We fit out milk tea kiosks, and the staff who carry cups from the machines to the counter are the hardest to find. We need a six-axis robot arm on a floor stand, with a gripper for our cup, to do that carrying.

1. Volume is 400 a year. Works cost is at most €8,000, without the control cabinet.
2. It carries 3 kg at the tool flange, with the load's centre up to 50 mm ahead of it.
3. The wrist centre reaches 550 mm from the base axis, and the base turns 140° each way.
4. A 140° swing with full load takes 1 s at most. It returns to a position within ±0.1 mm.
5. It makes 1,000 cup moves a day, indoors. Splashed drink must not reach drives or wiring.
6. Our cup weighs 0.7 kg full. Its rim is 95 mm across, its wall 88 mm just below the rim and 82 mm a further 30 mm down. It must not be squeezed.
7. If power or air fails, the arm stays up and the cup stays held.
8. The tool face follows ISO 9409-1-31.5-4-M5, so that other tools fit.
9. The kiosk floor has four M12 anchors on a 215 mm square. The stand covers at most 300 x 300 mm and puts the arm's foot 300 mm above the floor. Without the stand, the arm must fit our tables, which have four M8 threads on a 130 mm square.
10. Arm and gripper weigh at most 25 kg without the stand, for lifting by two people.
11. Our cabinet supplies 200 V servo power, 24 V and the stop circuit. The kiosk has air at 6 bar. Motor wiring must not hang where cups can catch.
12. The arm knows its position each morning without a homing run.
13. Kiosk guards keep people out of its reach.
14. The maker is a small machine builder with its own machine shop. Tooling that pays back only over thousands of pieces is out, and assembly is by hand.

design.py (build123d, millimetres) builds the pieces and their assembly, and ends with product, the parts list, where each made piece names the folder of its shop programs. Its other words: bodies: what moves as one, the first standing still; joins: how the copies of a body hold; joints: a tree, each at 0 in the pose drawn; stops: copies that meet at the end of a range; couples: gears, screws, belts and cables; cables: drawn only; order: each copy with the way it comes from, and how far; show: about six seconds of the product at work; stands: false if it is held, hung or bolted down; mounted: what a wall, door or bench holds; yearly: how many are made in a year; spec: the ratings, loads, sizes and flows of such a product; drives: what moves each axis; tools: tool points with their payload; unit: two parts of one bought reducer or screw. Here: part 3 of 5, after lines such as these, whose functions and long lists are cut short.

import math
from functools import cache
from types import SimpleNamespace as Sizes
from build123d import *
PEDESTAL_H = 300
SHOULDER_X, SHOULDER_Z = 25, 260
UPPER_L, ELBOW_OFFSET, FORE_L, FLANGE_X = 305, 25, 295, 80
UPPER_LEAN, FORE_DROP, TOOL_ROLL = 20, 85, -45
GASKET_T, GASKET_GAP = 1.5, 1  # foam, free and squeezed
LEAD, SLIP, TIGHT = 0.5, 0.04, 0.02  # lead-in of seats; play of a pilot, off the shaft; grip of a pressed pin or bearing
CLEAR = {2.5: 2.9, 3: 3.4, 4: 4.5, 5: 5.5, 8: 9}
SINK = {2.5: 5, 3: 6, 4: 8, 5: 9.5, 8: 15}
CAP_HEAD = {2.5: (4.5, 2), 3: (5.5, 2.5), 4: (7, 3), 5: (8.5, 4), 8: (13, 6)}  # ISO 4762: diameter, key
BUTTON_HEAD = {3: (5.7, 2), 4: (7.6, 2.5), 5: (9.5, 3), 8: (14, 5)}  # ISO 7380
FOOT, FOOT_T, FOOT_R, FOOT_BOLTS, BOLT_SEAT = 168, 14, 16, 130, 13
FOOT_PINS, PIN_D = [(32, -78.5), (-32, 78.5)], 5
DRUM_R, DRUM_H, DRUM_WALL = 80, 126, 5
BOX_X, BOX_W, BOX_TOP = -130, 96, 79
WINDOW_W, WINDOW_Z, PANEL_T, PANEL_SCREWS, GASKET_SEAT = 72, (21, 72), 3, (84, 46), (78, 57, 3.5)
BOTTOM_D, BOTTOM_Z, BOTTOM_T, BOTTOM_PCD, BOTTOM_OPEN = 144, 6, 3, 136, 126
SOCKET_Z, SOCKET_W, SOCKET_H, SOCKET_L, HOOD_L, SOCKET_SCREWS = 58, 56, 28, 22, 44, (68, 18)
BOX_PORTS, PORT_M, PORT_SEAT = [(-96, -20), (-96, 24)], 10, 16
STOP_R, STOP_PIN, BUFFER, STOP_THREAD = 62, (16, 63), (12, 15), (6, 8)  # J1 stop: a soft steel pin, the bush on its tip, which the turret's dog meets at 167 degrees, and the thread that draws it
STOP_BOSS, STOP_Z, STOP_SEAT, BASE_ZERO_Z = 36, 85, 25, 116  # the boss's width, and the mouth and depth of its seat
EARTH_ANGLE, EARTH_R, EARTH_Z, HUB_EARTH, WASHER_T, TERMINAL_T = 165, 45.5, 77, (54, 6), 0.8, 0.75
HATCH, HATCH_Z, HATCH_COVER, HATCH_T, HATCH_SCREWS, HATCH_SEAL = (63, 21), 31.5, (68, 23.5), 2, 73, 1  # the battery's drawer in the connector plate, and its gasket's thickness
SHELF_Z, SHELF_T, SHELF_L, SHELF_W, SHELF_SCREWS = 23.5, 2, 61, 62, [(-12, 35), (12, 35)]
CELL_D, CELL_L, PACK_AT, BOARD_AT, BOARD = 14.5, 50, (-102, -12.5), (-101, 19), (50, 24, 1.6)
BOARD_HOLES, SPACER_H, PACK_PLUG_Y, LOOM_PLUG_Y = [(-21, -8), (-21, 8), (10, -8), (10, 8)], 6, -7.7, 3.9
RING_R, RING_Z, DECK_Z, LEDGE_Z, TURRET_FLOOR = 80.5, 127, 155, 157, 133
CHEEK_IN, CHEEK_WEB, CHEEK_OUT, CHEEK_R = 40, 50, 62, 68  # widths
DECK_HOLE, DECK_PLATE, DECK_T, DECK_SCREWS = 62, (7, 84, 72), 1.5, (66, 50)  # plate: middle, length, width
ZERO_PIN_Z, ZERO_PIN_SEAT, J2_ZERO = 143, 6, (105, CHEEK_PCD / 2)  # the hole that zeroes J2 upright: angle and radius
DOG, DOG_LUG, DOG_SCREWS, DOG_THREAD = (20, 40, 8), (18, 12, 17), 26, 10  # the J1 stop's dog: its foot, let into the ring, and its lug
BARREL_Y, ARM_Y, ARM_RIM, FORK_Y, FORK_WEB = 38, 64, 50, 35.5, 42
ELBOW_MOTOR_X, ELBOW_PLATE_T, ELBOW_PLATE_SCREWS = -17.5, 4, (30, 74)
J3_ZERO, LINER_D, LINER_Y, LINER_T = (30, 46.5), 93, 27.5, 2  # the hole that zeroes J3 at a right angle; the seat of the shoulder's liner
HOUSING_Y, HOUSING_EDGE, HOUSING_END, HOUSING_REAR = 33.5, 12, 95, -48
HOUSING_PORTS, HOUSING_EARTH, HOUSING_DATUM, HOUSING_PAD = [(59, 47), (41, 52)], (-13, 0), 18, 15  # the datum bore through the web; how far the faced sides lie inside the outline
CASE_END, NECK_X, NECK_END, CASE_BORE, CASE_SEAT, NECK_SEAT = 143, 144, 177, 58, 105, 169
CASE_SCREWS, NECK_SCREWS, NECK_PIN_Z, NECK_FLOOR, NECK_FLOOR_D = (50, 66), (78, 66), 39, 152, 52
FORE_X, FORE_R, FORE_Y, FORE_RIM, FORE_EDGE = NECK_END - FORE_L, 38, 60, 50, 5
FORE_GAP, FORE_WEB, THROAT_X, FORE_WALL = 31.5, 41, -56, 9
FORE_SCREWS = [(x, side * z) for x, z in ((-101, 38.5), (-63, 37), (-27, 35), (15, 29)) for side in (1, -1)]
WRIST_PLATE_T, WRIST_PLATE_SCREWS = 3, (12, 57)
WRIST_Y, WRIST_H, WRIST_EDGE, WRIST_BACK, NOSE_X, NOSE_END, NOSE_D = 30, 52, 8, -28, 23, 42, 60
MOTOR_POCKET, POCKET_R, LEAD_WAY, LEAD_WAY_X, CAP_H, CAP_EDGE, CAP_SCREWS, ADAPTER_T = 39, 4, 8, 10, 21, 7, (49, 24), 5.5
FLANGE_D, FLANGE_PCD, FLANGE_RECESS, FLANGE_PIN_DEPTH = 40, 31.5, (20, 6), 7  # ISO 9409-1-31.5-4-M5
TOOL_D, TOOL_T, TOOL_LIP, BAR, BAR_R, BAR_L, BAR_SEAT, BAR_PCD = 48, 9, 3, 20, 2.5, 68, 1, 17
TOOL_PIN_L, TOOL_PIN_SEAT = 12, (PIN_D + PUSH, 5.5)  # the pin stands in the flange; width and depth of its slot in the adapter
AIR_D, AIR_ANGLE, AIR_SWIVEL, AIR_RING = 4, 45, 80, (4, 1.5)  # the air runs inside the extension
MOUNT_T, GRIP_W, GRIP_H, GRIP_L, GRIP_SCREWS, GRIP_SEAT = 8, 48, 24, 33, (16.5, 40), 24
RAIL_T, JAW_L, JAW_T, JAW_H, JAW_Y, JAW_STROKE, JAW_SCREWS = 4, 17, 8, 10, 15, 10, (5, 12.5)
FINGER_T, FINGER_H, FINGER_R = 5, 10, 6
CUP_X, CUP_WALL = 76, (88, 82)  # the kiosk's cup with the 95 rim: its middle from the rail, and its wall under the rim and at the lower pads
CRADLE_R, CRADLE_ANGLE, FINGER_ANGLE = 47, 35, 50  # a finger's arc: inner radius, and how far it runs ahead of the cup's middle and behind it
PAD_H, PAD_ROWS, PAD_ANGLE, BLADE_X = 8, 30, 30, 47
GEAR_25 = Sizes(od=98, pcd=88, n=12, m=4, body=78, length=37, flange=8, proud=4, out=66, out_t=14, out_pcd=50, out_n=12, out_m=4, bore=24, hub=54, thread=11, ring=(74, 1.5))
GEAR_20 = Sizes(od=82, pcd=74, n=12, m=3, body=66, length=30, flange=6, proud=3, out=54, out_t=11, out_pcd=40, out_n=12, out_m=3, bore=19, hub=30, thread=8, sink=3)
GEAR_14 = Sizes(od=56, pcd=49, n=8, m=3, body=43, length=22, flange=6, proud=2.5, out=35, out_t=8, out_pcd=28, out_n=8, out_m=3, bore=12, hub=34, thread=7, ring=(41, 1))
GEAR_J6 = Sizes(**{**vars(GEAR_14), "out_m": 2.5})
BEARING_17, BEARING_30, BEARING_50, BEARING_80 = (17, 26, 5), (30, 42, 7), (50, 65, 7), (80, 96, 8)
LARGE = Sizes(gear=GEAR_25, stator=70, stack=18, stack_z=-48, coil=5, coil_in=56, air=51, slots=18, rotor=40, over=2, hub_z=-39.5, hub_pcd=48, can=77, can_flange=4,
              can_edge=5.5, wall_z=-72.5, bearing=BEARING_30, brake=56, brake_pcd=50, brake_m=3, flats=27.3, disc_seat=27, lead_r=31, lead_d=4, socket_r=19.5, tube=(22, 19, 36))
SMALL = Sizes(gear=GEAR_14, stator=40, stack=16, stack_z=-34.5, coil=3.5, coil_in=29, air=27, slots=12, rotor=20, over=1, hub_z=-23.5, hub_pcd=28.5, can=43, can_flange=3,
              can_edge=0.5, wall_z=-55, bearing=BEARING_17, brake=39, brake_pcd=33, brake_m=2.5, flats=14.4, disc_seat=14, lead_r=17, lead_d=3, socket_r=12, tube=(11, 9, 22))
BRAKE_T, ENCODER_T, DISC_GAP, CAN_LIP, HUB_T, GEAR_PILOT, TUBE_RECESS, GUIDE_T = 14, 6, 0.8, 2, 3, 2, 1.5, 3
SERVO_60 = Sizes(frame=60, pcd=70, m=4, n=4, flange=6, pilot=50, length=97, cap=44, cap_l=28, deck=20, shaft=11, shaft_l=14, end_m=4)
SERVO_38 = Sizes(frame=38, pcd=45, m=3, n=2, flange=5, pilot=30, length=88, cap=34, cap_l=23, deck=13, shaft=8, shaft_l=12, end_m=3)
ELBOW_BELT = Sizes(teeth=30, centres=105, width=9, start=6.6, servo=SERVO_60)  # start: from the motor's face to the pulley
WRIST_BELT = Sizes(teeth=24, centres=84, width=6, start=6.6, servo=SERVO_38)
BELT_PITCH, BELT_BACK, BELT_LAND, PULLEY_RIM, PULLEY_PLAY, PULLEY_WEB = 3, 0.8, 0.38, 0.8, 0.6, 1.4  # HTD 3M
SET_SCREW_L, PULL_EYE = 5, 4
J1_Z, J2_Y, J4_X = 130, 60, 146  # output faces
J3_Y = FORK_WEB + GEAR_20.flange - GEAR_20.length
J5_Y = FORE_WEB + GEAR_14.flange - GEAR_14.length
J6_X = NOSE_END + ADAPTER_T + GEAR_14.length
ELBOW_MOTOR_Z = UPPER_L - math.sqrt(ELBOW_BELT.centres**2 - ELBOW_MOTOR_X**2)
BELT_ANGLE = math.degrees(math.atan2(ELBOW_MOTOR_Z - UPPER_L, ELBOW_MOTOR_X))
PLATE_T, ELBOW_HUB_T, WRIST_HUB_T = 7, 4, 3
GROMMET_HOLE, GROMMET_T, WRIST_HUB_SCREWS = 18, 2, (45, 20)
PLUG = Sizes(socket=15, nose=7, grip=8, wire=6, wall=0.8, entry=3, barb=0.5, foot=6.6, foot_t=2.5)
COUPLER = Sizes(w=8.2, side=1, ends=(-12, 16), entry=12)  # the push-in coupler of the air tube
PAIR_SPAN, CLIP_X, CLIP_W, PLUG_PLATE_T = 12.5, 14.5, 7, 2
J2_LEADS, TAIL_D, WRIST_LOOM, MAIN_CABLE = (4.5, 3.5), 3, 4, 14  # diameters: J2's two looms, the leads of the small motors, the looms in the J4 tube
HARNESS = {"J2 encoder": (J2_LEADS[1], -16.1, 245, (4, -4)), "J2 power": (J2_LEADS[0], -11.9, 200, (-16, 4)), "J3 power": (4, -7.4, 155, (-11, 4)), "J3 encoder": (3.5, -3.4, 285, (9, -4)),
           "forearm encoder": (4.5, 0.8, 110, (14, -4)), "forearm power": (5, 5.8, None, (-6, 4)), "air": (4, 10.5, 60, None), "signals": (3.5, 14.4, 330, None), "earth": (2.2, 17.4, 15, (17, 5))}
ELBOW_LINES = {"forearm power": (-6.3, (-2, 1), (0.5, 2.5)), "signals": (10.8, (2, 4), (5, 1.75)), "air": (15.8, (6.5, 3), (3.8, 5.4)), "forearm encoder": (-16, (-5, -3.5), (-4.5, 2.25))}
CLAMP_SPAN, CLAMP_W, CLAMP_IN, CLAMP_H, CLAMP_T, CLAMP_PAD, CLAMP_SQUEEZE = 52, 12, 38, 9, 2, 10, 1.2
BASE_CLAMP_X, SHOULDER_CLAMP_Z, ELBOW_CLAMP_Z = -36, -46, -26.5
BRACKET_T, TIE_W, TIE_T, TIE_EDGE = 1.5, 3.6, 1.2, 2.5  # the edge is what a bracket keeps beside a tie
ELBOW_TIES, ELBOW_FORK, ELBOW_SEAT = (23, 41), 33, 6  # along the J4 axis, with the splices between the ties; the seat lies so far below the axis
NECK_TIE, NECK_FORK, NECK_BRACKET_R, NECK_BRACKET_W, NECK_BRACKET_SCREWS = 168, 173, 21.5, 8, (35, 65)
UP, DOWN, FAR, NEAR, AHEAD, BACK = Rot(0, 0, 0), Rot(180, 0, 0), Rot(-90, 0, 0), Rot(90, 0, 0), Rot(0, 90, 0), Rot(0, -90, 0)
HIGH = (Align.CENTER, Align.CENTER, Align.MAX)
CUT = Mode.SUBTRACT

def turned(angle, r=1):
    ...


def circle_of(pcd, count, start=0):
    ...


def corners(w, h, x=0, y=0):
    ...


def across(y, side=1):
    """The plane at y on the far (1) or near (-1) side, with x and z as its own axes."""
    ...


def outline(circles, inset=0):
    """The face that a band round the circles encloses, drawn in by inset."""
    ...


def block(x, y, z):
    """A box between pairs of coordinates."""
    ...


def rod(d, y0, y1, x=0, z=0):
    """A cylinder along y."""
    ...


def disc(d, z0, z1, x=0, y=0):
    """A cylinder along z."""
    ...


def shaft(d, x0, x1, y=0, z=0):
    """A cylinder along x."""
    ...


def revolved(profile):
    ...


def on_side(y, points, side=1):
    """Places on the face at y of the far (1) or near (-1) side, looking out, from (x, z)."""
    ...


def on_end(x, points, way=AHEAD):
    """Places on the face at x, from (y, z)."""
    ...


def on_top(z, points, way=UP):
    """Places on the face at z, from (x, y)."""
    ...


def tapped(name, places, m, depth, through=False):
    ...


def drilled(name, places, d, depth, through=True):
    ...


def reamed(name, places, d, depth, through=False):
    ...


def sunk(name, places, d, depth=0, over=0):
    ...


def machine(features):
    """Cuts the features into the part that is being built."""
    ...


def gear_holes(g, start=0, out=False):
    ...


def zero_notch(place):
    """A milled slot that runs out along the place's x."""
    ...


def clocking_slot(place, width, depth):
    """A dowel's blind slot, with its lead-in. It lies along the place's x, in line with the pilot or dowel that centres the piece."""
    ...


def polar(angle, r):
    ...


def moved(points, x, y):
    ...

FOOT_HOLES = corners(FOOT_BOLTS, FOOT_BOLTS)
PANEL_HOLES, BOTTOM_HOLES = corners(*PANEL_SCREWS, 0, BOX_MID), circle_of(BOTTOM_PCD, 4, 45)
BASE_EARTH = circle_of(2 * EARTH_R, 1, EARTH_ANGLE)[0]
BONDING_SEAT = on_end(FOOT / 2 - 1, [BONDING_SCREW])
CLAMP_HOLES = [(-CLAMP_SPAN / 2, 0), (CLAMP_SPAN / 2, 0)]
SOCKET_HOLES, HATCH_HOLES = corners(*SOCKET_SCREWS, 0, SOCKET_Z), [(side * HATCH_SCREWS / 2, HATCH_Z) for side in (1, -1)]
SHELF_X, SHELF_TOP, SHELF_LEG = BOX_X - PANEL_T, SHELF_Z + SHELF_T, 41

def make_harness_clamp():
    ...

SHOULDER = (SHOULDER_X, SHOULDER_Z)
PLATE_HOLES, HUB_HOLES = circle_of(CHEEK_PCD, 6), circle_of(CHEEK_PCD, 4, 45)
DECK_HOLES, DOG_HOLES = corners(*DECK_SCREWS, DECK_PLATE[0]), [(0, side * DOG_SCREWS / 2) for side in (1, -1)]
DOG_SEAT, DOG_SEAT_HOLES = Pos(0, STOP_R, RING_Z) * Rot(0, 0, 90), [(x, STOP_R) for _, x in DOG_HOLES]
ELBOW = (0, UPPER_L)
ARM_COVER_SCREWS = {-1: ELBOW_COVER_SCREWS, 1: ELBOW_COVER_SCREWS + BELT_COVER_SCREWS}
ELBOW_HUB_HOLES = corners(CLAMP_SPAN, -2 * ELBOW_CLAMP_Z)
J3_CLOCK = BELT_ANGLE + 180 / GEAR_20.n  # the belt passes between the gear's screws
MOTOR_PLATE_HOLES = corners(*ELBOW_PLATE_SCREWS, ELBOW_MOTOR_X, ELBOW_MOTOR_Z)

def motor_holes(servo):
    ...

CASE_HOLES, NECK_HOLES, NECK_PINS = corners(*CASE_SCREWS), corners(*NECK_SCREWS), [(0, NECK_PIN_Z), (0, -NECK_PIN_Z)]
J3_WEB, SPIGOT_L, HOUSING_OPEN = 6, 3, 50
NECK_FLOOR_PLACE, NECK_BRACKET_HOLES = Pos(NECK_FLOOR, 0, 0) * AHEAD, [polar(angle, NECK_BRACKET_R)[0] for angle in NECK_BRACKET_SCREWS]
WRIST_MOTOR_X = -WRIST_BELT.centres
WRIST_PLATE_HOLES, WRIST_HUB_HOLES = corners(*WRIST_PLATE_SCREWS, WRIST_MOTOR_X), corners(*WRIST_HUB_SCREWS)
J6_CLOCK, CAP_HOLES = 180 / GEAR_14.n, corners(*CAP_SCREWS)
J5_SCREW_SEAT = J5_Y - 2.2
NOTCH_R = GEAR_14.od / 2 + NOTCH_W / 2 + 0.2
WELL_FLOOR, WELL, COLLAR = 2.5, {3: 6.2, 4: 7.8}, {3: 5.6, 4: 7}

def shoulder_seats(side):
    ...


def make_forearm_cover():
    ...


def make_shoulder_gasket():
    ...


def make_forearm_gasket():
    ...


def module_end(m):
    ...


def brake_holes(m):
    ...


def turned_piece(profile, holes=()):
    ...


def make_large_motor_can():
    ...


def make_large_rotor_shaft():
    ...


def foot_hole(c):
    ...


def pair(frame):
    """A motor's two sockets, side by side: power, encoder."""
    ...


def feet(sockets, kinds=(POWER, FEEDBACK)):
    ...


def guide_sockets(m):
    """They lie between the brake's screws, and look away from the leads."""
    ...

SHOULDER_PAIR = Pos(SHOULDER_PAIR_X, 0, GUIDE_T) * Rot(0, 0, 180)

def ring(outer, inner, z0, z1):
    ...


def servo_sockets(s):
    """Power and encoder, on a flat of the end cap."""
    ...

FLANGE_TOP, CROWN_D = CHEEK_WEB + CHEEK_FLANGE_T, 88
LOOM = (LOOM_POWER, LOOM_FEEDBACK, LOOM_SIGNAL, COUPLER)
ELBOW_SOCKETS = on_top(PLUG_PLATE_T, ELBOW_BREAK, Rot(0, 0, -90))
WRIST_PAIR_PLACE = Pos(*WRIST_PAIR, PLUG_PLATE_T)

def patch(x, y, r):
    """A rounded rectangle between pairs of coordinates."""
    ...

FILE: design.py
# ================================================================ Tie brackets: z runs along the J4 axis from the foot, x downward
# They anchor the harness behind J3 and on both sides of J4, so that only plain lengths of loom twist; the splices and plugs lie beyond the ties.
GUIDE_X, BRACKET_BEND = J4_X + module_end(SMALL) - GUIDE_T, 2 * BRACKET_T
BUNDLE = [(*place, HARNESS[name][0] / 2) for name, (_, _, place) in ELBOW_LINES.items()][1:]  # the lines that a tie touches: y, height, radius; the first lies wedged between them
TWO_LOOMS = [(side * WRIST_LOOM / 2, WRIST_LOOM / 2, WRIST_LOOM / 2) for side in (1, -1)]


def half_width(lines):
    return max(y + r for y, _, r in lines)


def tie_slots(lines, z):
    return [Pos(side * (half_width(lines) + 3), z) * patch((-3, 3), (-TIE_W / 2 - 0.3, TIE_W / 2 + 0.3), 0.2) for side in (1, -1)]


def elbow_bracket():
    """Its ears lie under the J4 brake's two lower screws."""
    half, root, holes = half_width(BUNDLE) + TIE_EDGE, ELBOW_SEAT + BRACKET_BEND, brake_holes(SMALL)[::2]
    (x, y), ear = holes[0], 2.8
    with BuildSketch() as foot:
        add([patch((root, root + 2 * ear), (-y - ear, y + ear), 2.5), *[patch((x - ear, root + 2 * ear), (at - ear, at + ear), 2.5) for at in (y, -y)]])
        with Locations(*holes):
            Circle(CLEAR[SMALL.brake_m] / 2, mode=CUT)
    with BuildSketch() as tongue:
        add(patch((-half, half), (0, GUIDE_X - ELBOW_TIES[0] + TIE_W / 2 + TIE_EDGE), 1))
        add([slot for lines, at in zip((BUNDLE, TWO_LOOMS), ELBOW_TIES) for slot in tie_slots(lines, GUIDE_X - at)], mode=CUT)
        Rectangle(99, 2 * BRACKET_BEND, mode=CUT)
    return Sizes(foot=foot.face(), tongue=tongue.face(), seat=ELBOW_SEAT, bend=(-half, half))


def neck_bracket():
    """It stands outside the J4 output screws, and reaches over their heads to the axis."""
    seat, (first, _), z = WRIST_LOOM / 2, NECK_BRACKET_SCREWS, NECK_TIE - NECK_FLOOR
    post, half = (NECK_BRACKET_R - NECK_BRACKET_W / 2 - 0.5, NECK_BRACKET_R + NECK_BRACKET_W / 2 - 0.5), TIE_W + TIE_EDGE
    with BuildSketch() as foot:
        SlotArc(CenterArc((0, 0), NECK_BRACKET_R, first, 90 - first, mode=Mode.PRIVATE), NECK_BRACKET_W)
        Rectangle(2 * (seat + BRACKET_BEND), 99, mode=CUT)
        with Locations(*NECK_BRACKET_HOLES):
            Circle(CLEAR[3] / 2, mode=CUT)
    with BuildSketch() as tongue:
        add([patch(post, (0, z + half), 1), patch((-half_width(TWO_LOOMS) - TIE_EDGE, post[1]), (z - half, z + half), 1)])
        add(tie_slots(TWO_LOOMS, z), mode=CUT)
        Rectangle(99, 2 * BRACKET_BEND, mode=CUT)
    return Sizes(foot=foot.face(), tongue=tongue.face(), seat=seat, bend=post)


def tie_bracket(b):
    root = b.seat + BRACKET_BEND
    with BuildPart() as bracket:
        with BuildSketch(across(b.bend[1])):
            with Locations((root, BRACKET_BEND)):
                Circle(BRACKET_BEND)
                Circle(BRACKET_T, mode=CUT)
                Rectangle(BRACKET_BEND, BRACKET_BEND, align=Align.MAX, mode=Mode.INTERSECT)
        extrude(amount=b.bend[1] - b.bend[0])
        extrude(b.foot, BRACKET_T, dir=(0, 0, 1))
        extrude(Plane.YZ.offset(b.seat) * b.tongue, BRACKET_T, dir=(1, 0, 0))
    return bracket.part


def make_elbow_tie_bracket():
    return tie_bracket(elbow_bracket())


def make_neck_tie_bracket():
    return tie_bracket(neck_bracket())


# ================================================================ Flange and tool: z runs toward the fingers
MOTOR_ADAPTER = [(SERVO_38.pilot, 0, 0.3), (GEAR_14.od, 0), (GEAR_14.od, -1, 0.3), (NOSE_D, -1, 0.3), (NOSE_D, ADAPTER_T, LEAD), (SMALL.stator, ADAPTER_T, 0.3),
                 (SMALL.stator, ADAPTER_T - GEAR_PILOT - 0.2), (SERVO_38.pilot, ADAPTER_T - GEAR_PILOT - 0.2)]
MOTOR_ADAPTER_HOLES = [drilled("gear screws", on_top(ADAPTER_T, gear_holes(GEAR_14, J6_CLOCK)), CLEAR[3], ADAPTER_T), tapped("motor screws", on_top(ADAPTER_T, motor_holes(SERVO_38)), 3, ADAPTER_T, True)]
ADAPTER_NOTCH = Pos(-NOTCH_R, 0, ADAPTER_T) * Rot(0, 0, 180)  # with the flange's pin hole it zeroes J6
FLANGE_T, FLANGE_SINK = FLANGE_X - J6_X, 6
FLANGE_SCREWS, FLANGE_PIN = circle_of(FLANGE_PCD, 4, 45), circle_of(FLANGE_PCD, 1)
TOOL_FLANGE = [(12, -FLANGE_T), (GEAR_14.out, -FLANGE_T), (GEAR_14.out, -FLANGE_T - 2, 0.3), (FLANGE_D - 0.02, -FLANGE_T - 2, 0.3), (FLANGE_D - 0.02, 0, LEAD), (FLANGE_RECESS[0], 0, 0.3),
               (FLANGE_RECESS[0], -FLANGE_RECESS[1]), (12, -FLANGE_RECESS[1])]
TOOL_FLANGE_HOLES = [drilled("output screws", on_top(0, gear_holes(GEAR_14, J6_CLOCK, True)), CLEAR[GEAR_J6.out_m], FLANGE_T), sunk("screw heads", on_top(0, gear_holes(GEAR_14, J6_CLOCK, True)), SINK[GEAR_J6.out_m], FLANGE_SINK),
                     tapped("tool screws", on_top(0, FLANGE_SCREWS), 5, FLANGE_T + 2, True), reamed("pin", on_top(0, FLANGE_PIN), PIN_D, FLANGE_PIN_DEPTH)]


def make_j6_motor_adapter():
    with BuildPart() as adapter:
        add(revolved(MOTOR_ADAPTER))
        add(zero_notch(ADAPTER_NOTCH), mode=CUT)
        machine(MOTOR_ADAPTER_HOLES)
    return adapter.part


def make_tool_flange():
    return turned_piece(TOOL_FLANGE, TOOL_FLANGE_HOLES)


BAR_SCREWS, TOOL_SCREWS, GRIP_HOLES = circle_of(BAR_PCD, 2, AIR_ANGLE - 90), circle_of(FLANGE_PCD, 4, 45 + TOOL_ROLL), corners(*GRIP_SCREWS)[1::2]
BAR_Z, HEAD_SINK, RING_SEAT = TOOL_T - BAR_SEAT, 4.2, (AIR_RING[0] + 2.2 * AIR_RING[1], 0.8 * AIR_RING[1])
MOUNT_Z = BAR_Z + BAR_L - BAR_SEAT
AIR_PORT = Rot(0, 0, AIR_ANGLE) * Pos(TOOL_D / 2 - 0.6, 0, TOOL_T / 2) * AHEAD
TOOL_PIN_SLOT = Rot(0, 0, TOOL_ROLL) * Pos(*FLANGE_PIN[0]) * DOWN
TOOL_ADAPTER = [(0, 0), (FLANGE_D, 0), (FLANGE_D, -TOOL_LIP, LEAD), (TOOL_D, -TOOL_LIP, LEAD), (TOOL_D, TOOL_T, 1), (0, TOOL_T)]
TOOL_ADAPTER_HOLES = [drilled("flange screws", on_top(TOOL_T, TOOL_SCREWS), CLEAR[5], TOOL_T), sunk("screw heads", on_top(TOOL_T, TOOL_SCREWS), 9, 5),
                      drilled("air way", on_top(BAR_Z, [(0, 0)]), 3, BAR_Z - TOOL_T / 2 + 2, False),
                      drilled("extension screws", on_top(0, BAR_SCREWS, DOWN), CLEAR[4], BAR_Z), sunk("extension screw heads", on_top(0, BAR_SCREWS, DOWN), 7.5, HEAD_SINK),
                      sunk("port seat", [AIR_PORT], 9.5, over=1), drilled("cross hole", [AIR_PORT], 3, TOOL_D / 2, False), tapped("air port", [AIR_PORT], 5, 5.5)]
EXTENSION_HOLES = [drilled("air way", on_top(BAR_L, [(0, 0)]), AIR_D, BAR_L / 2 + 1), drilled("air way", on_top(0, [(0, 0)], DOWN), AIR_D, BAR_L / 2 + 1),
                   *[f for z, way in ((BAR_L, UP), (0, DOWN)) for f in (sunk("O-ring seat", on_top(z, [(0, 0)], way), *RING_SEAT), tapped("end screws", on_top(z, BAR_SCREWS, way), 4, 10))]]
MOUNT_HOLES = [drilled("air way", on_top(MOUNT_T, [(0, 0)]), AIR_D, MOUNT_T), sunk("O-ring seat", on_top(MOUNT_T, [(0, 0)]), *RING_SEAT),
               drilled("screws", on_top(MOUNT_T, BAR_SCREWS), CLEAR[4], MOUNT_T), sunk("screw heads", on_top(MOUNT_T, BAR_SCREWS), 7.5, HEAD_SINK),
               tapped("gripper screws", on_top(MOUNT_T, GRIP_HOLES), 3, MOUNT_T, True)]
MOUNT_SIDE_HOLES = [tapped("side screw", on_side(GRIP_W / 2, [(0, MOUNT_T / 2)], -1), 4, 7.5)]


def bar_section(play=0):
    with BuildSketch() as section:
        RectangleRounded(BAR + play, BAR + play, BAR_R + play / 2)
    return section.face()


def make_tool_adapter():
    with BuildPart() as adapter:
        add(revolved(TOOL_ADAPTER))
        extrude(Pos(0, 0, BAR_Z) * bar_section(0.2), BAR_SEAT, mode=CUT)
        add(clocking_slot(TOOL_PIN_SLOT, *TOOL_PIN_SEAT), mode=CUT)
        machine(TOOL_ADAPTER_HOLES)
    return adapter.part


def make_tool_extension():
    with BuildPart() as bar:
        extrude(bar_section(), BAR_L)
        machine(EXTENSION_HOLES)
    return bar.part


def make_gripper_mount():
    with BuildPart() as mount:
        with BuildSketch():
            RectangleRounded(GRIP_H, GRIP_W, 2)
        extrude(amount=MOUNT_T)
        extrude(bar_section(0.2), BAR_SEAT, mode=CUT)
        machine(MOUNT_HOLES + MOUNT_SIDE_HOLES)
    return mount.part


RAIL_Z = GRIP_L + RAIL_T
GRIPPER_HOLES = [drilled("mount screws", on_top(GRIP_SEAT, GRIP_HOLES), CLEAR[3], GRIP_SEAT), drilled("air port", on_top(0, [(0, 0)], DOWN), 3, 6, False)]
JAW_HOLES = [tapped("finger screws", on_side(JAW_Y + JAW_T / 2, [(0, RAIL_Z + z) for z in JAW_SCREWS]), 3, JAW_T, True)]

def jaw_blocks(play=0, stroke=0):
    """A jaw, open, and its rack inside the body; with play and stroke, the room that they take."""
    outside = JAW_Y + JAW_T / 2
    return [block((-JAW_H / 2 - play, JAW_H / 2 + play), (outside - JAW_T - stroke, outside), (GRIP_L - play, RAIL_Z + JAW_L)),
            block((0.2 - play, 6.5 + play), (-5 - stroke, outside), (GRIP_L - 5 - play, GRIP_L + play))]


def make_gripper_body():
    with BuildPart() as body:
        with BuildSketch():
            RectangleRounded(GRIP_H, GRIP_W, 2)
        extrude(amount=GRIP_L)
        add(block((-8, 8), (-GRIP_W / 2, GRIP_W / 2), (GRIP_L, RAIL_Z)))
        add([Rot(0, 0, turn) * room for turn in (0, 180) for room in jaw_blocks(0.05, JAW_STROKE)], mode=CUT)
        add([disc(4, 0, GRIP_L, 1.3 - GRIP_H / 2, y) for y in (6, -6)] + [disc(16, 6, 9)], mode=CUT)  # switch grooves; the room behind the piston
        add([block((math.copysign(JAW_H / 2 + 0.05, x), 2 * x), (y - math.copysign(3, y), 2 * y), (GRIP_SEAT, RAIL_Z)) for x, y in GRIP_HOLES], mode=CUT)  # its screws go in from the jaws' side
        machine(GRIPPER_HOLES)
    return body.part


def make_gripper_jaw():
    with BuildPart() as jaw:
        add(jaw_blocks())
        machine(JAW_HOLES)
    return jaw.part


def make_jaw_switch():  # its own clamp screw is not drawn
    with BuildPart() as switch:
        add([disc(4, 8, GRIP_L - 2, 1.3 - GRIP_H / 2, 6), block((-GRIP_H / 2 - 4, 1 - GRIP_H / 2), (4.6, 7.4), (8, GRIP_L - 2))])
    return switch.part


# A finger's x runs along the tool from the rail, its y outward. The jaws close onto the gripper's own end stop, which takes the spring; the pads then lie round the cup's wall
# without pressing it. A full cup's 7 N hang by its rim on the upper pads, and the lower ones keep it upright. The mouth is 77 shut and 97 open, for a wall of 88.
CUP = Vector(CUP_X, JAW_STROKE)
FINGER_HOLES = [drilled("screws", on_side(JAW_Y + JAW_T / 2 + FINGER_T, [(x, 0) for x in JAW_SCREWS]), CLEAR[3], FINGER_T)]
BLADE_H = PAD_ROWS + PAD_H


def finger_line():
    """Its middle: along the jaw, outward, and round the cup."""
    r, y = CRADLE_R + FINGER_T / 2, JAW_Y + (JAW_T + FINGER_T) / 2
    start, slope = CUP + turned(90 + FINGER_ANGLE, r), turned(FINGER_ANGLE)
    with BuildLine() as line:
        FilletPolyline((1, y), start - slope * ((start.Y - y) / slope.Y), start, radius=FINGER_R + FINGER_T / 2)
        CenterArc(CUP, r, 90 + FINGER_ANGLE, -FINGER_ANGLE - CRADLE_ANGLE)
    return line.wire()


def finger_outline():
    line = finger_line()
    with BuildSketch() as shape:
        trace(line, FINGER_T)
        fillet([corner for end in (0, 1) for corner in shape.vertices().sort_by_distance(line @ end)[:2]], 2)
    return shape.face()


def make_finger():
    with BuildPart() as finger:
        extrude(finger_outline(), BLADE_H / 2, both=True)
        add([block((0, BLADE_X), (0, 99), (side * FINGER_H / 2, side * BLADE_H)) for side in (1, -1)], mode=CUT)
        machine(FINGER_HOLES)
    return finger.part


def cradle_lining(wall):
    """It fills the arc down to the cup's wall; its rounded ends lead the cup in."""
    with BuildPart() as pad:
        with BuildSketch() as shape:
            with Locations(CUP):
                Circle(CRADLE_R)
                Circle(wall / 2, mode=CUT)
                Polygon((0, 0), *[turned(90 + side * PAD_ANGLE, 2 * CRADLE_R) for side in (-1, 1)], align=None, mode=Mode.INTERSECT)
            fillet(shape.vertices().sort_by_distance(CUP)[:2], 2)
        extrude(amount=PAD_H)
    return pad.part


def make_finger_pad():
    return cradle_lining(CUP_WALL[0])


def make_lower_finger_pad():
    return cradle_lining(CUP_WALL[1])


# ================================================================ Fittings, bought
def make_connector_housing():
    with BuildPart() as housing:
        with BuildSketch():
            RectangleRounded(SOCKET_H, SOCKET_SCREWS[0] + 7, 3)
        extrude(amount=3)
        with BuildSketch():
            RectangleRounded(SOCKET_H, SOCKET_W, 4)
        extrude(amount=SOCKET_L)
        with BuildSketch():
            RectangleRounded(SOCKET_H - 8, SOCKET_W - 6, 2)
        extrude(amount=SOCKET_L, mode=CUT)
        machine([drilled("screws", on_top(3, corners(*SOCKET_SCREWS[::-1])), CLEAR[3], 3)])
    return housing.part


def make_connector_insert():
    with BuildPart() as insert:
        with BuildSketch(Plane.XY.offset(-6)):
            RectangleRounded(SOCKET_H - 8, SOCKET_W - 6, 2)
        extrude(amount=SOCKET_L + 6)
        with Locations((0, -13, 0)), GridLocations(4, 4, 4, 5):
            Cylinder(1.2, 6, align=HIGH, mode=CUT)
        with Locations((0, 12, 0)), GridLocations(3, 3, 6, 7):
            Cylinder(0.9, 6, align=HIGH, mode=CUT)
    return insert.part


def make_connector_hood():
    with BuildPart() as hood:
        with BuildSketch(Plane.XY.offset(SOCKET_L)):
            RectangleRounded(SOCKET_H + 1, SOCKET_W + 1, 4)
        extrude(amount=HOOD_L, taper=2)
        fillet(hood.edges().group_by(Axis.Z)[-1], 2)
        with BuildSketch(Plane.XY.offset(SOCKET_L)):
            RectangleRounded(SOCKET_H - 8, SOCKET_W - 8, 2)
        extrude(amount=HOOD_L - 4, mode=CUT)
        add(disc(15, 0, SOCKET_L + HOOD_L), mode=CUT)
    return hood.part


def make_connector_latch():
    half = SOCKET_W / 2 + 0.5
    with BuildPart() as latch:
        with BuildSketch(Plane.XZ.offset(-half - 1)):
            Polygon((-3.5, 7), (3.5, 7), (SOCKET_H / 2 + 4, SOCKET_L - 4), (SOCKET_H / 2 + 4, SOCKET_L + 6), (-3.5, SOCKET_L + 9), align=None)
        extrude(amount=2 * half + 2)
        add(block((-10, SOCKET_H / 2 + 3), (-half, half), (0, 50)), mode=CUT)
        add([rod(5, side * SOCKET_W / 2, side * (half + 2), 0, 11) for side in (1, -1)])
    return latch.part


def fitting(m, thread, hexagon, height, bore):
    """A round body on a hexagon, with a male thread below z = 0."""
    with BuildPart() as body:
        with BuildSketch():
            RegularPolygon(hexagon / 2, 6, major_radius=False)
        extrude(amount=height / 3)
        add(revolved([(0, -thread), (m, -thread, LEAD), (m, 0), (hexagon - 1, 0), (hexagon - 1, height, hexagon / 12), (0, height)]) if thread else disc(hexagon - 1, 0, height))
        add(disc(bore, -thread, height), mode=CUT)
    return body.part


def make_air_elbow():
    with BuildPart() as elbow:
        add(fitting(5, 4, 8, 12, 2.5))
        add([shaft(10.5, 0, 16, 0, 12), Pos(0, 0, 12) * Solid.make_sphere(5.25), disc(10.5, 4, 12)])
        add([disc(2.5, -4, 12), shaft(2.5, 0, 16, 0, 12), shaft(4.2, 3.5, 16, 0, 12)], mode=CUT)
    return elbow.part


def make_air_elbow_collar():
    with BuildPart() as collar:
        add(shaft(9, 16, 18.5, 0, 12))
        add(shaft(4.2, 16, 18.5, 0, 12), mode=CUT)
    return collar.part


def make_air_coupler():
    (start, end), d, collar = COUPLER.ends, COUPLER.w, COUPLER.w - 1
    half = [(2.5, COUPLER.entry), (AIR_D + 0.2, COUPLER.entry), (AIR_D + 0.2, 0), (collar, 0, 0.3), (collar, 1.5), (collar - 1.5, 1.5), (collar - 1.5, 2.5), (d, 2.5, LEAD)]
    with BuildPart() as coupler:
        add(Pos(0, 0, d / 2) * AHEAD * revolved([(size, start + z, *edge) for size, z, *edge in half] + [(size, end - z, *edge) for size, z, *edge in half[::-1]]))
        add(screw_foot(COUPLER, 2))
    return coupler.part


def make_stop_buffer():
    return ring(STOP_PIN[0], BUFFER[0], 0, BUFFER[1])


def make_wrist_grommet():
    bore, flange, top = GROMMET_HOLE - 4, GROMMET_HOLE + 4.5, GROMMET_T + 2
    return revolved([(bore, -2, 0.4), (flange, -2, 0.8), (flange, 0), (GROMMET_HOLE, 0), (GROMMET_HOLE, GROMMET_T), (flange, GROMMET_T), (flange, top, 0.8), (bore, top, 0.4)])


def make_earth_washer():  # its teeth are not drawn
    return ring(8, 4.3, 0, WASHER_T)


def make_earth_terminal():
    with BuildPart() as terminal:
        add([ring(8, 4.3, 0, TERMINAL_T), block((3, 6.8), (-1.4, 1.4), (0, TERMINAL_T)), shaft(3.3, 6.2, 11, 0, 1.65), shaft(4.3, 7, 17, 0, 1.65)])
        add([shaft(1.8, 6.2, 11, 0, 1.65), shaft(3.3, 11, 17, 0, 1.65)], mode=CUT)
    return terminal.part


def make_battery_pack():
    with BuildPart() as pack:
        with BuildSketch(Plane.YZ):
            SlotOverall(2 * CELL_D, CELL_D, align=(Align.CENTER, Align.MIN))
        extrude(amount=CELL_L / 2, both=True)
    return pack.part


def make_battery_tie():
    with BuildPart() as tie:
        with BuildSketch(Plane.YZ):
            for grow, mode in ((1.2, Mode.ADD), (0, CUT)):
                with BuildSketch(mode=Mode.PRIVATE) as loop:
                    with Locations((0, (CELL_D - SHELF_T) / 2)):
                        Rectangle(2 * (CELL_D + grow), CELL_D + SHELF_T + 2 * grow)
                    fillet(loop.vertices().group_by(Axis.Y)[-1], CELL_D / 2 + grow)
                add(loop.sketch, mode=mode)
        extrude(amount=1.8, both=True)
        add(block((-3, 3), (CELL_D, CELL_D + 4.6), (0.5, 6.5)))
    return tie.part


def make_board_spacer():
    with BuildPart() as spacer:
        with BuildSketch():
            RegularPolygon(2.75, 6, major_radius=False)
        extrude(amount=SPACER_H)
        add(revolved([(0, -3), (3, -3, 0.3), (3, 0), (0, 0)]))
        add(disc(3, 1.5, SPACER_H), mode=CUT)
    return spacer.part


def twin_clip(*leads):  # its hinge and catch are not drawn
    with BuildPart() as clip:
        add(block((-CLIP_W / 2, CLIP_W / 2), (-PAIR_SPAN / 2, PAIR_SPAN / 2), (0, PLUG.foot_t)))
        for y, d in zip((PAIR_SPAN / 2, -PAIR_SPAN / 2), leads):
            add([block((-CLIP_W / 2, CLIP_W / 2), (y - d / 2 - 1, y + d / 2 + 1), (0, PLUG.wire)), shaft(d + 2, -CLIP_W / 2, CLIP_W / 2, y, PLUG.wire)])
            add(shaft(d, -CLIP_W, CLIP_W, y, PLUG.wire), mode=CUT)
        machine([drilled("screw", [Pos(0, 0, PLUG.foot_t)], CLEAR[3], PLUG.foot_t)])
    return clip.part


def make_cable_clip():
    return twin_clip(TAIL_D, TAIL_D)


def make_shoulder_clip():
    return twin_clip(*J2_LEADS)


def make_lead_tie():
    with BuildPart() as tie:
        with BuildSketch():
            SlotCenterToCenter(AIR_D, AIR_D + 2)
            SlotCenterToCenter(AIR_D, AIR_D, mode=CUT)
        extrude(amount=1.25, both=True)
        add(block((-AIR_D - 4, -AIR_D - 0.2), (-2.2, 2.2), (-2.2, 2.2)))
    return tie.part


def harness_tie(lines):
    """Drawn tight round lines that run along x, and round the bracket under them."""
    half = half_width(lines)
    loop = [(side * (half - 0.65), -BRACKET_T / 2, 1) for side in (-1, 1)] + lines
    with BuildPart() as tie:
        with BuildSketch(Plane.YZ):
            add(outline(loop, -TIE_T))
            add(outline(loop), mode=CUT)
        extrude(amount=TIE_W / 2, both=True)
        add(block((-3, 3), (-half - 5, -half - 0.4), (0.5, 6.5)))
    return tie.part


def make_bundle_tie():
    return harness_tie(BUNDLE)


def make_loom_tie():
    return harness_tie(TWO_LOOMS)


def screw_foot(c, root=0):
    """The foot of a socket or coupler; root is how far it runs into the body."""
    x, y, _ = foot_hole(c).position
    with BuildPart() as foot:
        add([block((x - PLUG.foot / 2, x + PLUG.foot / 2), (y - c.side * (PLUG.foot / 2 + root), y), (0, PLUG.foot_t)), disc(PLUG.foot, 0, PLUG.foot_t, x, y)])
        add(disc(CLEAR[3], 0, PLUG.foot_t, x, y), mode=CUT)
    return foot.part


def plug_section(c, x0, x1, less):
    return block((x0, x1), (less - c.w / 2, c.w / 2 - less), (PLUG.wire - c.h / 2 + less, PLUG.wire + c.h / 2 - less))


def plug_nose(c, play=0):
    """One corner is cut away as a key."""
    return plug_section(c, -PLUG.nose, 0, PLUG.wall + play) - block((-PLUG.nose, 0), (c.w / 2 - 2 - play, c.w), (0, PLUG.wire - c.h / 2 + 2 + play))


def socket(c, foot=True):  # its contacts are not drawn
    top = PLUG.wire + c.h / 2
    with BuildPart() as housing:
        add(block((-PLUG.socket, 0), (-c.w / 2, c.w / 2), (0, top)))
        with BuildSketch(Plane.XZ):
            Polygon((-4, top), (-2, top), (-4, top + PLUG.barb), align=None)
        extrude(amount=1.5, both=True)
        add(plug_nose(c), mode=CUT)
        if foot:
            add(screw_foot(c))
            add(plug_section(c, -PLUG.socket, PLUG.entry - PLUG.socket, PLUG.wall), mode=CUT)
    return housing.part


def plug(c):  # its contacts are not drawn
    top = PLUG.wire + c.h / 2
    with BuildPart() as housing:
        add([plug_nose(c, 0.05), plug_section(c, 0, PLUG.grip, 0.3)])
        with BuildSketch(Plane.XZ):
            Polygon((5, top - 0.3), (6.5, top - 0.3), (6.5, top + 1.3), (-5.5, top + 1.3), (-5.5, top + 0.05), (-4.05, top + 0.05), (-4.05, top + 0.6), (5, top + 0.6), align=None)
        extrude(amount=1.5, both=True)
        add(plug_section(c, PLUG.grip - PLUG.entry, PLUG.grip, 0.5 + PLUG.wall / 2), mode=CUT)
    return housing.part


def set_screw(m, length):
    with BuildPart() as grub:
        add(revolved([(0, 0), (m, 0), (m, -length, 0.12 * m), (0, -length)]))
        with BuildSketch():
            RegularPolygon(m / 4, 6, major_radius=False)
        extrude(amount=-0.65 * m, mode=CUT)
    return grub.part


def o_ring(bore, cord):
    with BuildPart() as torus:
        Torus((bore + cord) / 2, cord / 2)
    return torus.part


def dowel(d, length):
    return revolved([(0, 0), (d, 0, d / 10), (d, length, d / 10), (0, length)])


@cache
def screw(standard, m, length):
    if standard == "ISO4026":
        return set_screw(m, length)
    d, key = (CAP_HEAD if standard == "ISO4762" else BUTTON_HEAD)[m]
    height = m if standard == "ISO4762" else 0.55 * m
    with BuildPart() as bolt:
        with BuildSketch(Plane.XZ):
            with BuildLine():
                Polyline((0, height), (0, -length), (0.38 * m, -length), (m / 2, 0.12 * m - length), (m / 2, 0), (d / 2, 0), (d / 2, 0.9 * m if standard == "ISO4762" else 0.08 * m))
                if standard == "ISO4762":
                    Polyline((d / 2, 0.9 * m), (d / 2 - 0.1 * m, height), (0, height))
                else:
                    RadiusArc((d / 2, 0.08 * m), (0.62 * key, height), -0.55 * d)
                    Line((0.62 * key, height), (0, height))
            make_face()
        revolve(axis=Axis.Z)
        with BuildSketch(Plane.XY.offset(height)):
            RegularPolygon(key / 2, 6, major_radius=False)
        extrude(amount=-0.6 * height, mode=CUT)
    return bolt.part


# ================================================================ Where everything stands
BASE_AT = Pos(0, 0, PEDESTAL_H)
SHOULDER_AT = BASE_AT * Pos(SHOULDER_X, 0, SHOULDER_Z)
ARM_AT = SHOULDER_AT * Rot(0, UPPER_LEAN, 0)
FORK_AT = ARM_AT * Pos(0, 0, UPPER_L)
HOUSING_AT = FORK_AT * Rot(0, FORE_DROP - UPPER_LEAN, 0)
CASE_AT = HOUSING_AT * Pos(0, 0, ELBOW_OFFSET)
FORE_AT = CASE_AT * Pos(FORE_L, 0, 0)
WRIST_AT = FORE_AT * Rot(0, -FORE_DROP, 0)
TOOL_AT = WRIST_AT * Pos(FLANGE_X, 0, 0) * AHEAD
FLANGE_AT, MOUNT_AT = TOOL_AT * Rot(0, 0, TOOL_ROLL), TOOL_AT * Pos(0, 0, MOUNT_Z)
GRIP_AT = MOUNT_AT * Pos(0, 0, MOUNT_T)
JAWS_AT = [GRIP_AT, GRIP_AT * Rot(0, 0, 180)]  # far, near
FINGERS_AT = [at * Pos(0, 0, RAIL_Z) * BACK for at in JAWS_AT]
PADS_AT = [[at * Pos(0, 0, up * row * PAD_ROWS / 2 - PAD_H / 2) for at, up in zip(FINGERS_AT, (1, -1))] for row in (1, -1)]  # upper, lower
AIR_ELBOW_AT = TOOL_AT * AIR_PORT * Rot(0, 0, AIR_SWIVEL)

J1_AT, J2_AT, J4_AT = BASE_AT * Pos(0, 0, J1_Z) * Rot(0, 0, 180), ARM_AT * Pos(0, J2_Y, 0) * FAR, CASE_AT * Pos(J4_X, 0, 0) * AHEAD
J3_AT, J5_AT = FORK_AT * Pos(0, J3_Y, 0) * NEAR * Rot(0, 0, J3_CLOCK), FORE_AT * Pos(0, J5_Y, 0) * NEAR
ADAPTER_AT = WRIST_AT * Pos(NOSE_END, 0, 0) * AHEAD * Rot(0, 0, -90)  # the motor's leads look into the wrist hub
J6_INPUT_AT = ADAPTER_AT * Pos(0, 0, J6_X - NOSE_END)
J6_AT, J6_OUTPUT_AT = J6_INPUT_AT * Rot(0, 0, J6_CLOCK), FLANGE_AT * Pos(0, 0, -FLANGE_T) * Rot(0, 0, J6_CLOCK)
J2_OUTPUT_AT = SHOULDER_AT * Pos(0, J2_Y, 0) * FAR
LARGE_AT = [J1_AT, J2_AT]

ELBOW_PLATE_AT, WRIST_PLATE_AT = ARM_AT * Pos(ELBOW_MOTOR_X, FORK_WEB, ELBOW_MOTOR_Z) * FAR, FORE_AT * Pos(WRIST_MOTOR_X, FORE_WEB, 0) * FAR
J3_MOTOR_AT, J5_MOTOR_AT = ELBOW_PLATE_AT * Rot(0, 0, 180), WRIST_PLATE_AT * Rot(0, 0, 180)
J3_BELT_AT, J5_BELT_AT = FORK_AT * Pos(0, FORK_WEB, 0) * FAR * Rot(0, 0, -BELT_ANGLE), FORE_AT * Pos(0, FORE_WEB, 0) * FAR * Rot(0, 0, 180)
J3_PULLEYS_AT, J5_PULLEYS_AT = ([at, at * Pos(drive.centres, 0, 0)] for at, drive in ((J3_BELT_AT, ELBOW_BELT), (J5_BELT_AT, WRIST_BELT)))  # reducer's, motor's
J3_INPUT_AT, J5_INPUT_AT = (at * Pos(0, 0, g.flange - g.length) * DOWN for at, g in ((J3_BELT_AT, GEAR_20), (J5_BELT_AT, GEAR_14)))

SHOULDER_HUB_AT, ELBOW_HUB_AT, WRIST_HUB_AT = SHOULDER_AT * NEAR, FORK_AT * NEAR, FORE_AT * NEAR
BEARINGS_30_AT = [at * Pos(0, 0, LARGE.wall_z - BEARING_30[2]) for at in LARGE_AT] + [WRIST_HUB_AT * Pos(0, 0, WRIST_Y - BEARING_30[2])]
BEARING_17_AT, BEARING_50_AT, BEARING_80_AT = J4_AT * Pos(0, 0, SMALL.wall_z - BEARING_17[2]), ELBOW_HUB_AT * Pos(0, 0, HOUSING_Y - BEARING_50[2]), SHOULDER_HUB_AT * Pos(0, 0, BARREL_Y - BEARING_80[2])
ELBOW_PLUGS_AT, WRIST_PLUGS_AT = ELBOW_HUB_AT * Pos(0, 0, FORK_WEB + ELBOW_HUB_T), WRIST_HUB_AT * Pos(0, 0, FORE_WEB + WRIST_HUB_T)
CLAMPS_AT = [BASE_AT * Pos(BASE_CLAMP_X, 0, BOTTOM_Z) * Rot(0, 0, 90), SHOULDER_HUB_AT * Pos(0, SHOULDER_CLAMP_Z, FLANGE_TOP), ELBOW_PLUGS_AT * Pos(0, ELBOW_CLAMP_Z, PLUG_PLATE_T)]
ENDS_AT = {joint: at * Pos(0, 0, module_end(m)) * DOWN for joint, at, m in (("J1", J1_AT, LARGE), ("J2", J2_AT, LARGE), ("J4", J4_AT, SMALL))}
PLUGS_AT = {  # power, encoder; the sockets of J3 and J5 are their motors' own
    "J1": [ENDS_AT["J1"] * at for at in guide_sockets(LARGE)], "J2": pair(ENDS_AT["J2"] * SHOULDER_PAIR), "J4": [ENDS_AT["J4"] * at for at in guide_sockets(SMALL)],
    "J6": pair(WRIST_PLUGS_AT * WRIST_PAIR_PLACE), "J3": [J3_MOTOR_AT * at for at in servo_sockets(SERVO_60)], "J5": [J5_MOTOR_AT * at for at in servo_sockets(SERVO_38)]}
SOCKETS_AT, LOOM_PLUGS_AT = [PLUGS_AT[joint] for joint in ("J1", "J2", "J4", "J6")], [ELBOW_PLUGS_AT * at for at in ELBOW_SOCKETS]
CLIPS_AT = [at * Pos(CLIP_X, 0) for at in (ENDS_AT["J2"] * SHOULDER_PAIR, WRIST_PLUGS_AT * WRIST_PAIR_PLACE)]
ELBOW_BRACKET_AT, NECK_BRACKET_AT = ENDS_AT["J4"] * Pos(0, 0, GUIDE_T), CASE_AT * NECK_FLOOR_PLACE
TIES_AT = [CASE_AT * Pos(x, 0, -ELBOW_SEAT) for x in ELBOW_TIES] + [CASE_AT * Pos(NECK_TIE, 0, -WRIST_LOOM / 2)]
CLAMP_PADS_AT = [at * NEAR * Pos(0, 0, -CLAMP_PAD / 2) for at in CLAMPS_AT]
CAP_AT = WRIST_AT * Pos(WRIST_BACK - GASKET_GAP, 0, 0) * BACK * Rot(0, 0, 90)
EARTHS_AT = [BASE_AT * Pos(*BASE_EARTH, EARTH_Z) * Rot(0, 0, EARTH_ANGLE) * DOWN, SHOULDER_HUB_AT * Pos(*HUB_EARTH, FLANGE_TOP) * Rot(0, 0, -125),
             HOUSING_AT * on_side(J3_WEB - J3_Y, [HOUSING_EARTH], -1)[0]]  # base, turret, elbow
TERMINALS_AT = [at * Pos(0, 0, WASHER_T) for at in EARTHS_AT]
PANEL_AT, SOCKET_AT = BASE_AT * Pos(BOX_X - PANEL_T, 0, 0) * Plane.YZ.location, BASE_AT * Pos(BOX_X - PANEL_T, 0, SOCKET_Z) * BACK
PACK_PLACE, BOARD_PLACE, STOP_AT = BASE_AT * Pos(*PACK_AT, SHELF_TOP), BASE_AT * Pos(*BOARD_AT, SHELF_TOP + SPACER_H), BASE_AT * Pos(0, -STOP_R, STOP_Z - STOP_SEAT)
DOG_AT, HATCH_AT = BASE_AT * DOG_SEAT * Pos(0, 0, DOG[2]) * DOWN, PANEL_AT * Pos(0, 0, -HATCH_SEAL - HATCH_T)
# Silicone plugs close the zeroing holes that lead inside; they stand out a little, to be drawn by hand.
BASE_PLUG_L, JOINT_PLUG_L, BASE_PLUG_AT = 6, 12, BASE_AT * Pos(DRUM_R - 6, 0, BASE_ZERO_Z) * AHEAD
JOINT_PLUGS_AT = [BASE_AT * on_side(CHEEK_WEB - 5, moved(polar(*J2_ZERO), *SHOULDER))[0], ARM_AT * on_side(FORK_Y + 0.5, moved(polar(*J3_ZERO), *ELBOW))[0]]  # J2, J3
LEAD_TIE_AT = Pos(210, 56, 682) * Rot(0, -42, 0) * Rot(0, 0, 90)
BOX_PORTS_AT, HOUSING_PORTS_AT = [BASE_AT * at for at in on_top(BOX_TOP - 0.5, BOX_PORTS)], [HOUSING_AT * at for at in on_side(HOUSING_Y - 0.5, HOUSING_PORTS)]  # air, signals
AIR_RINGS_AT = [TOOL_AT * Pos(0, 0, z) for z in (BAR_Z + RING_SEAT[1] / 2, BAR_Z + BAR_L - RING_SEAT[1] / 2, MOUNT_Z + MOUNT_T - RING_SEAT[1] / 2)]


def gasket_at(link, rim, side):
    return link * Pos(0, side * (rim + GASKET_GAP / 2) + GASKET_T / 2, 0) * NEAR


def ring_at(gear, g):
    return gear * Pos(0, 0, 0.4 * g.ring[1] - g.length)


def cap(m, length, frame, places, finish="blackened steel", standard="ISO4762"):
    """A set of screws, with the places that their heads bear on."""
    return Sizes(standard=standard, m=m, length=length, finish=finish, places=[at * place for at in (frame if isinstance(frame, list) else [frame]) for place in places])


def button(m, length, frame, places, finish="blackened steel"):
    return cap(m, length, frame, places, finish, "ISO7380")


def pulley_set_screws(drive, pulleys):
    return cap(3, SET_SCREW_L, pulleys, on_end(0.4 * drive.servo.shaft + SET_SCREW_L, [(0, (drive.start + drive.servo.shaft_l) / 2)]), standard="ISO4026")


def lifted(places, by):
    return [place * Pos(0, 0, by) for place in places]


def flange_screws(g):
    return on_top(g.flange - g.length, gear_holes(g))


def rear_screws(g, under=0):
    return on_top(-g.length - under, gear_holes(g), DOWN)


BRIGHT = "stainless steel"
# Screws are set with medium thread locker; those of the ABS covers have a nylon patch instead, and the earth screws a serrated washer.
SCREWS = {
    "Foot bolt": cap(8, 25, BASE_AT, on_top(BOLT_SEAT, FOOT_HOLES)),
    "Bottom plate screw": button(4, 8, BASE_AT, on_top(BOTTOM_Z - BOTTOM_T, BOTTOM_HOLES, DOWN)),
    "Earth screw": cap(4, 6, TERMINALS_AT, [Pos(0, 0, TERMINAL_T)], "zinc steel"),
    "Bonding screw": button(4, 6, BASE_AT, BONDING_SEAT, "zinc steel"),
    "Base clamp screw": button(3, 5, CLAMPS_AT[0], on_top(CLAMP_T, CLAMP_HOLES)),
    "Connector plate screw": button(4, 10, BASE_AT, on_end(BOX_X - PANEL_T, PANEL_HOLES, BACK)),
    "Connector screw": cap(3, 6, BASE_AT, on_end(BOX_X - PANEL_T - 3, SOCKET_HOLES, BACK), BRIGHT),
    "Shelf screw": button(3, 6, BASE_AT, on_end(SHELF_X - HATCH_SEAL - HATCH_T, SHELF_SCREWS, BACK)),
    "Hatch screw": button(3, 6, BASE_AT, on_end(SHELF_X - HATCH_SEAL - HATCH_T, HATCH_HOLES, BACK)),
    "Socket screw": button(3, 5, [foot for sockets in SOCKETS_AT for foot in feet(sockets)] + feet(LOOM_PLUGS_AT, LOOM), [Pos(0, 0, PLUG.foot_t)]),
    "Clip screw": button(3, 5, CLIPS_AT, [Pos(0, 0, PLUG.foot_t)]),
    "Board screw": button(3, 5, BOARD_PLACE, on_top(BOARD[2], BOARD_HOLES), BRIGHT),
    "Large rotor screw": cap(3, 8, LARGE_AT, on_top(LARGE.hub_z - HUB_T, circle_of(LARGE.hub_pcd, 6), DOWN)),
    "Large brake screw": cap(LARGE.brake_m, 30, LARGE_AT, on_top(module_end(LARGE) - GUIDE_T, brake_holes(LARGE), DOWN)),
    "Small rotor screw": cap(3, 8, J4_AT, on_top(SMALL.hub_z - HUB_T, circle_of(SMALL.hub_pcd, 6), DOWN)),
    "Small brake screw": cap(SMALL.brake_m, 30, ELBOW_BRACKET_AT, [Pos(x, y, BRACKET_T * (x > 0)) for x, y in brake_holes(SMALL)]),
    "J1 gear screw": cap(4, 20, J1_AT, flange_screws(GEAR_25)),
    "J1 output screw": cap(4, 16, J1_AT, on_top(PLATE_T, gear_holes(GEAR_25, out=True))),
    "J1 stop screw": button(5, 20, DOG_AT, on_top(DOG[2], DOG_HOLES)),
    "Deck screw": button(3, 6, BASE_AT, on_top(DECK_Z + DECK_T, DECK_HOLES), BRIGHT),
    "J2 gear screw": cap(4, 20, J2_AT, flange_screws(GEAR_25)),
    "J2 output screw": cap(4, 16, J2_OUTPUT_AT, on_top(PLATE_T, gear_holes(GEAR_25, out=True))),
    "Output plate screw": cap(5, 14, SHOULDER_AT, on_side(FLANGE_TOP, PLATE_HOLES)),
    "Shoulder hub screw": cap(5, 14, SHOULDER_HUB_AT, on_top(FLANGE_TOP, HUB_HOLES)),
    "Shoulder clamp screw": cap(3, 6, CLAMPS_AT[1], on_top(CLAMP_T, CLAMP_HOLES)),
    "Near shoulder cover screw": cap(4, 8, BASE_AT, lifted(shoulder_seats(-1), WELL_FLOOR)),
    "Far shoulder cover screw": cap(4, 8, BASE_AT, lifted(shoulder_seats(1), WELL_FLOOR)),
    "J3 gear screw": cap(3, 10, J3_AT, rear_screws(GEAR_20, -GEAR_20.sink)),
    "J3 output screw": cap(3, 12, J3_AT, on_top(J3_WEB, gear_holes(GEAR_20, out=True))),
    "Elbow hub screw": cap(3, 10, ELBOW_PLUGS_AT, on_top(0, ELBOW_HUB_HOLES[:2])),
    "Elbow clamp screw": cap(3, 14, CLAMPS_AT[2], on_top(CLAMP_T, CLAMP_HOLES)),
    "J3 motor screw": cap(4, 10, ELBOW_PLATE_AT, on_top(-SERVO_60.flange, motor_holes(SERVO_60), DOWN)),
    "Elbow plate screw": button(4, 10, ARM_AT, on_side(FORK_WEB + ELBOW_PLATE_T, MOTOR_PLATE_HOLES)),
    "J3 pulley screw": button(4, 8, J3_PULLEYS_AT, [Pos(0, 0, SERVO_60.shaft_l + PULLEY_WEB)]),
    "J3 set screw": pulley_set_screws(ELBOW_BELT, J3_PULLEYS_AT),
    "Elbow cover screw": cap(3, 8, ARM_AT, on_side(ARM_RIM + GASKET_GAP + WELL_FLOOR, ARM_COVER_SCREWS[-1], -1)),
    "Belt cover screw": cap(3, 8, ARM_AT, on_side(ARM_RIM + GASKET_GAP + WELL_FLOOR, ARM_COVER_SCREWS[1])),
    "Elbow plug": button(8, 8, HOUSING_AT, on_end(HOUSING_REAR + 1, [(0, 23)], BACK), BRIGHT),
    "J4 gear screw": cap(3, 16, J4_AT, rear_screws(GEAR_14, SMALL.can_flange)),
    "Gear case screw": cap(4, 16, CASE_AT, on_end(CASE_SEAT, CASE_HOLES)),
    "J4 output screw": cap(3, 12, J4_AT, on_top(NECK_FLOOR - J4_X, gear_holes(GEAR_14, out=True))),
    "Tie bracket screw": button(3, 6, NECK_BRACKET_AT, on_top(BRACKET_T, NECK_BRACKET_HOLES)),

    "Neck screw": cap(4, 14, CASE_AT, on_end(NECK_SEAT, NECK_HOLES, BACK), BRIGHT),
    "J5 gear screw": cap(3, 12, J5_AT, rear_screws(GEAR_14)),
    "J5 output screw": cap(3, 8, J5_AT, on_top(J5_Y - J5_SCREW_SEAT, gear_holes(GEAR_14, out=True))),
    "Wrist hub screw": button(3, 10, WRIST_PLUGS_AT, [Pos(x, z, PLUG_PLATE_T * (x < 0)) for x, z in WRIST_HUB_HOLES]),
    "J5 motor screw": cap(3, 8, WRIST_PLATE_AT, on_top(-SERVO_38.flange, motor_holes(SERVO_38), DOWN)),
    "Wrist plate screw": cap(3, 10, FORE_AT, on_side(FORE_WEB + WRIST_PLATE_T, WRIST_PLATE_HOLES)),
    "J5 pulley screw": button(3, 8, J5_PULLEYS_AT, [Pos(0, 0, SERVO_38.shaft_l + PULLEY_WEB)]),
    "J5 set screw": pulley_set_screws(WRIST_BELT, J5_PULLEYS_AT),
    "Near forearm cover screw": cap(3, 8, FORE_AT, on_side(FORE_RIM + GASKET_GAP + WELL_FLOOR, FORE_SCREWS, -1)),
    "Far forearm cover screw": cap(3, 8, FORE_AT, on_side(FORE_RIM + GASKET_GAP + WELL_FLOOR, FORE_SCREWS)),
    "J6 motor screw": cap(3, 10, ADAPTER_AT, on_top(-SERVO_38.flange, motor_holes(SERVO_38), DOWN)),
    "J6 shaft screw": button(3, 8, ADAPTER_AT, [Pos(0, 0, SERVO_38.shaft_l + PULLEY_WEB)]),
    "J6 gear screw": cap(3, 16, J6_AT, flange_screws(GEAR_14), BRIGHT),
    "Wrist cap screw": cap(3, 8, CAP_AT, on_top(WELL_FLOOR, CAP_HOLES)),
    "J6 output screw": cap(GEAR_J6.out_m, 8, J6_OUTPUT_AT, on_top(FLANGE_T - FLANGE_SINK, gear_holes(GEAR_14, out=True))),
    "Tool screw": cap(5, 10, TOOL_AT, on_top(TOOL_T - 5, TOOL_SCREWS), BRIGHT),
    "Extension screw": cap(4, 12, TOOL_AT, on_top(HEAD_SINK, BAR_SCREWS, DOWN)),
    "Mount screw": cap(4, 10, MOUNT_AT, on_top(MOUNT_T - HEAD_SINK, BAR_SCREWS)),
    "Mount side screw": button(4, 6, MOUNT_AT, MOUNT_SIDE_HOLES[0].places),
    "Gripper screw": cap(3, 30, GRIP_AT, on_top(GRIP_SEAT, GRIP_HOLES)),
    "Far finger screw": cap(3, 12, FINGERS_AT[0], FINGER_HOLES[0].places, BRIGHT),
    "Near finger screw": cap(3, 12, FINGERS_AT[1], FINGER_HOLES[0].places, BRIGHT)}


def screws(name):
    s = SCREWS[name]
    return [place * screw(s.standard, s.m, s.length) for place in s.places]


if __name__ == "__main__":
    harness_clamp, shoulder_gasket, forearm_gasket, forearm_cover = make_harness_clamp(), make_shoulder_gasket(), make_forearm_gasket(), make_forearm_cover()
    large_can, large_shaft, finger, finger_pad, jaw = make_large_motor_can(), make_large_rotor_shaft(), make_finger(), make_finger_pad(), make_gripper_jaw()
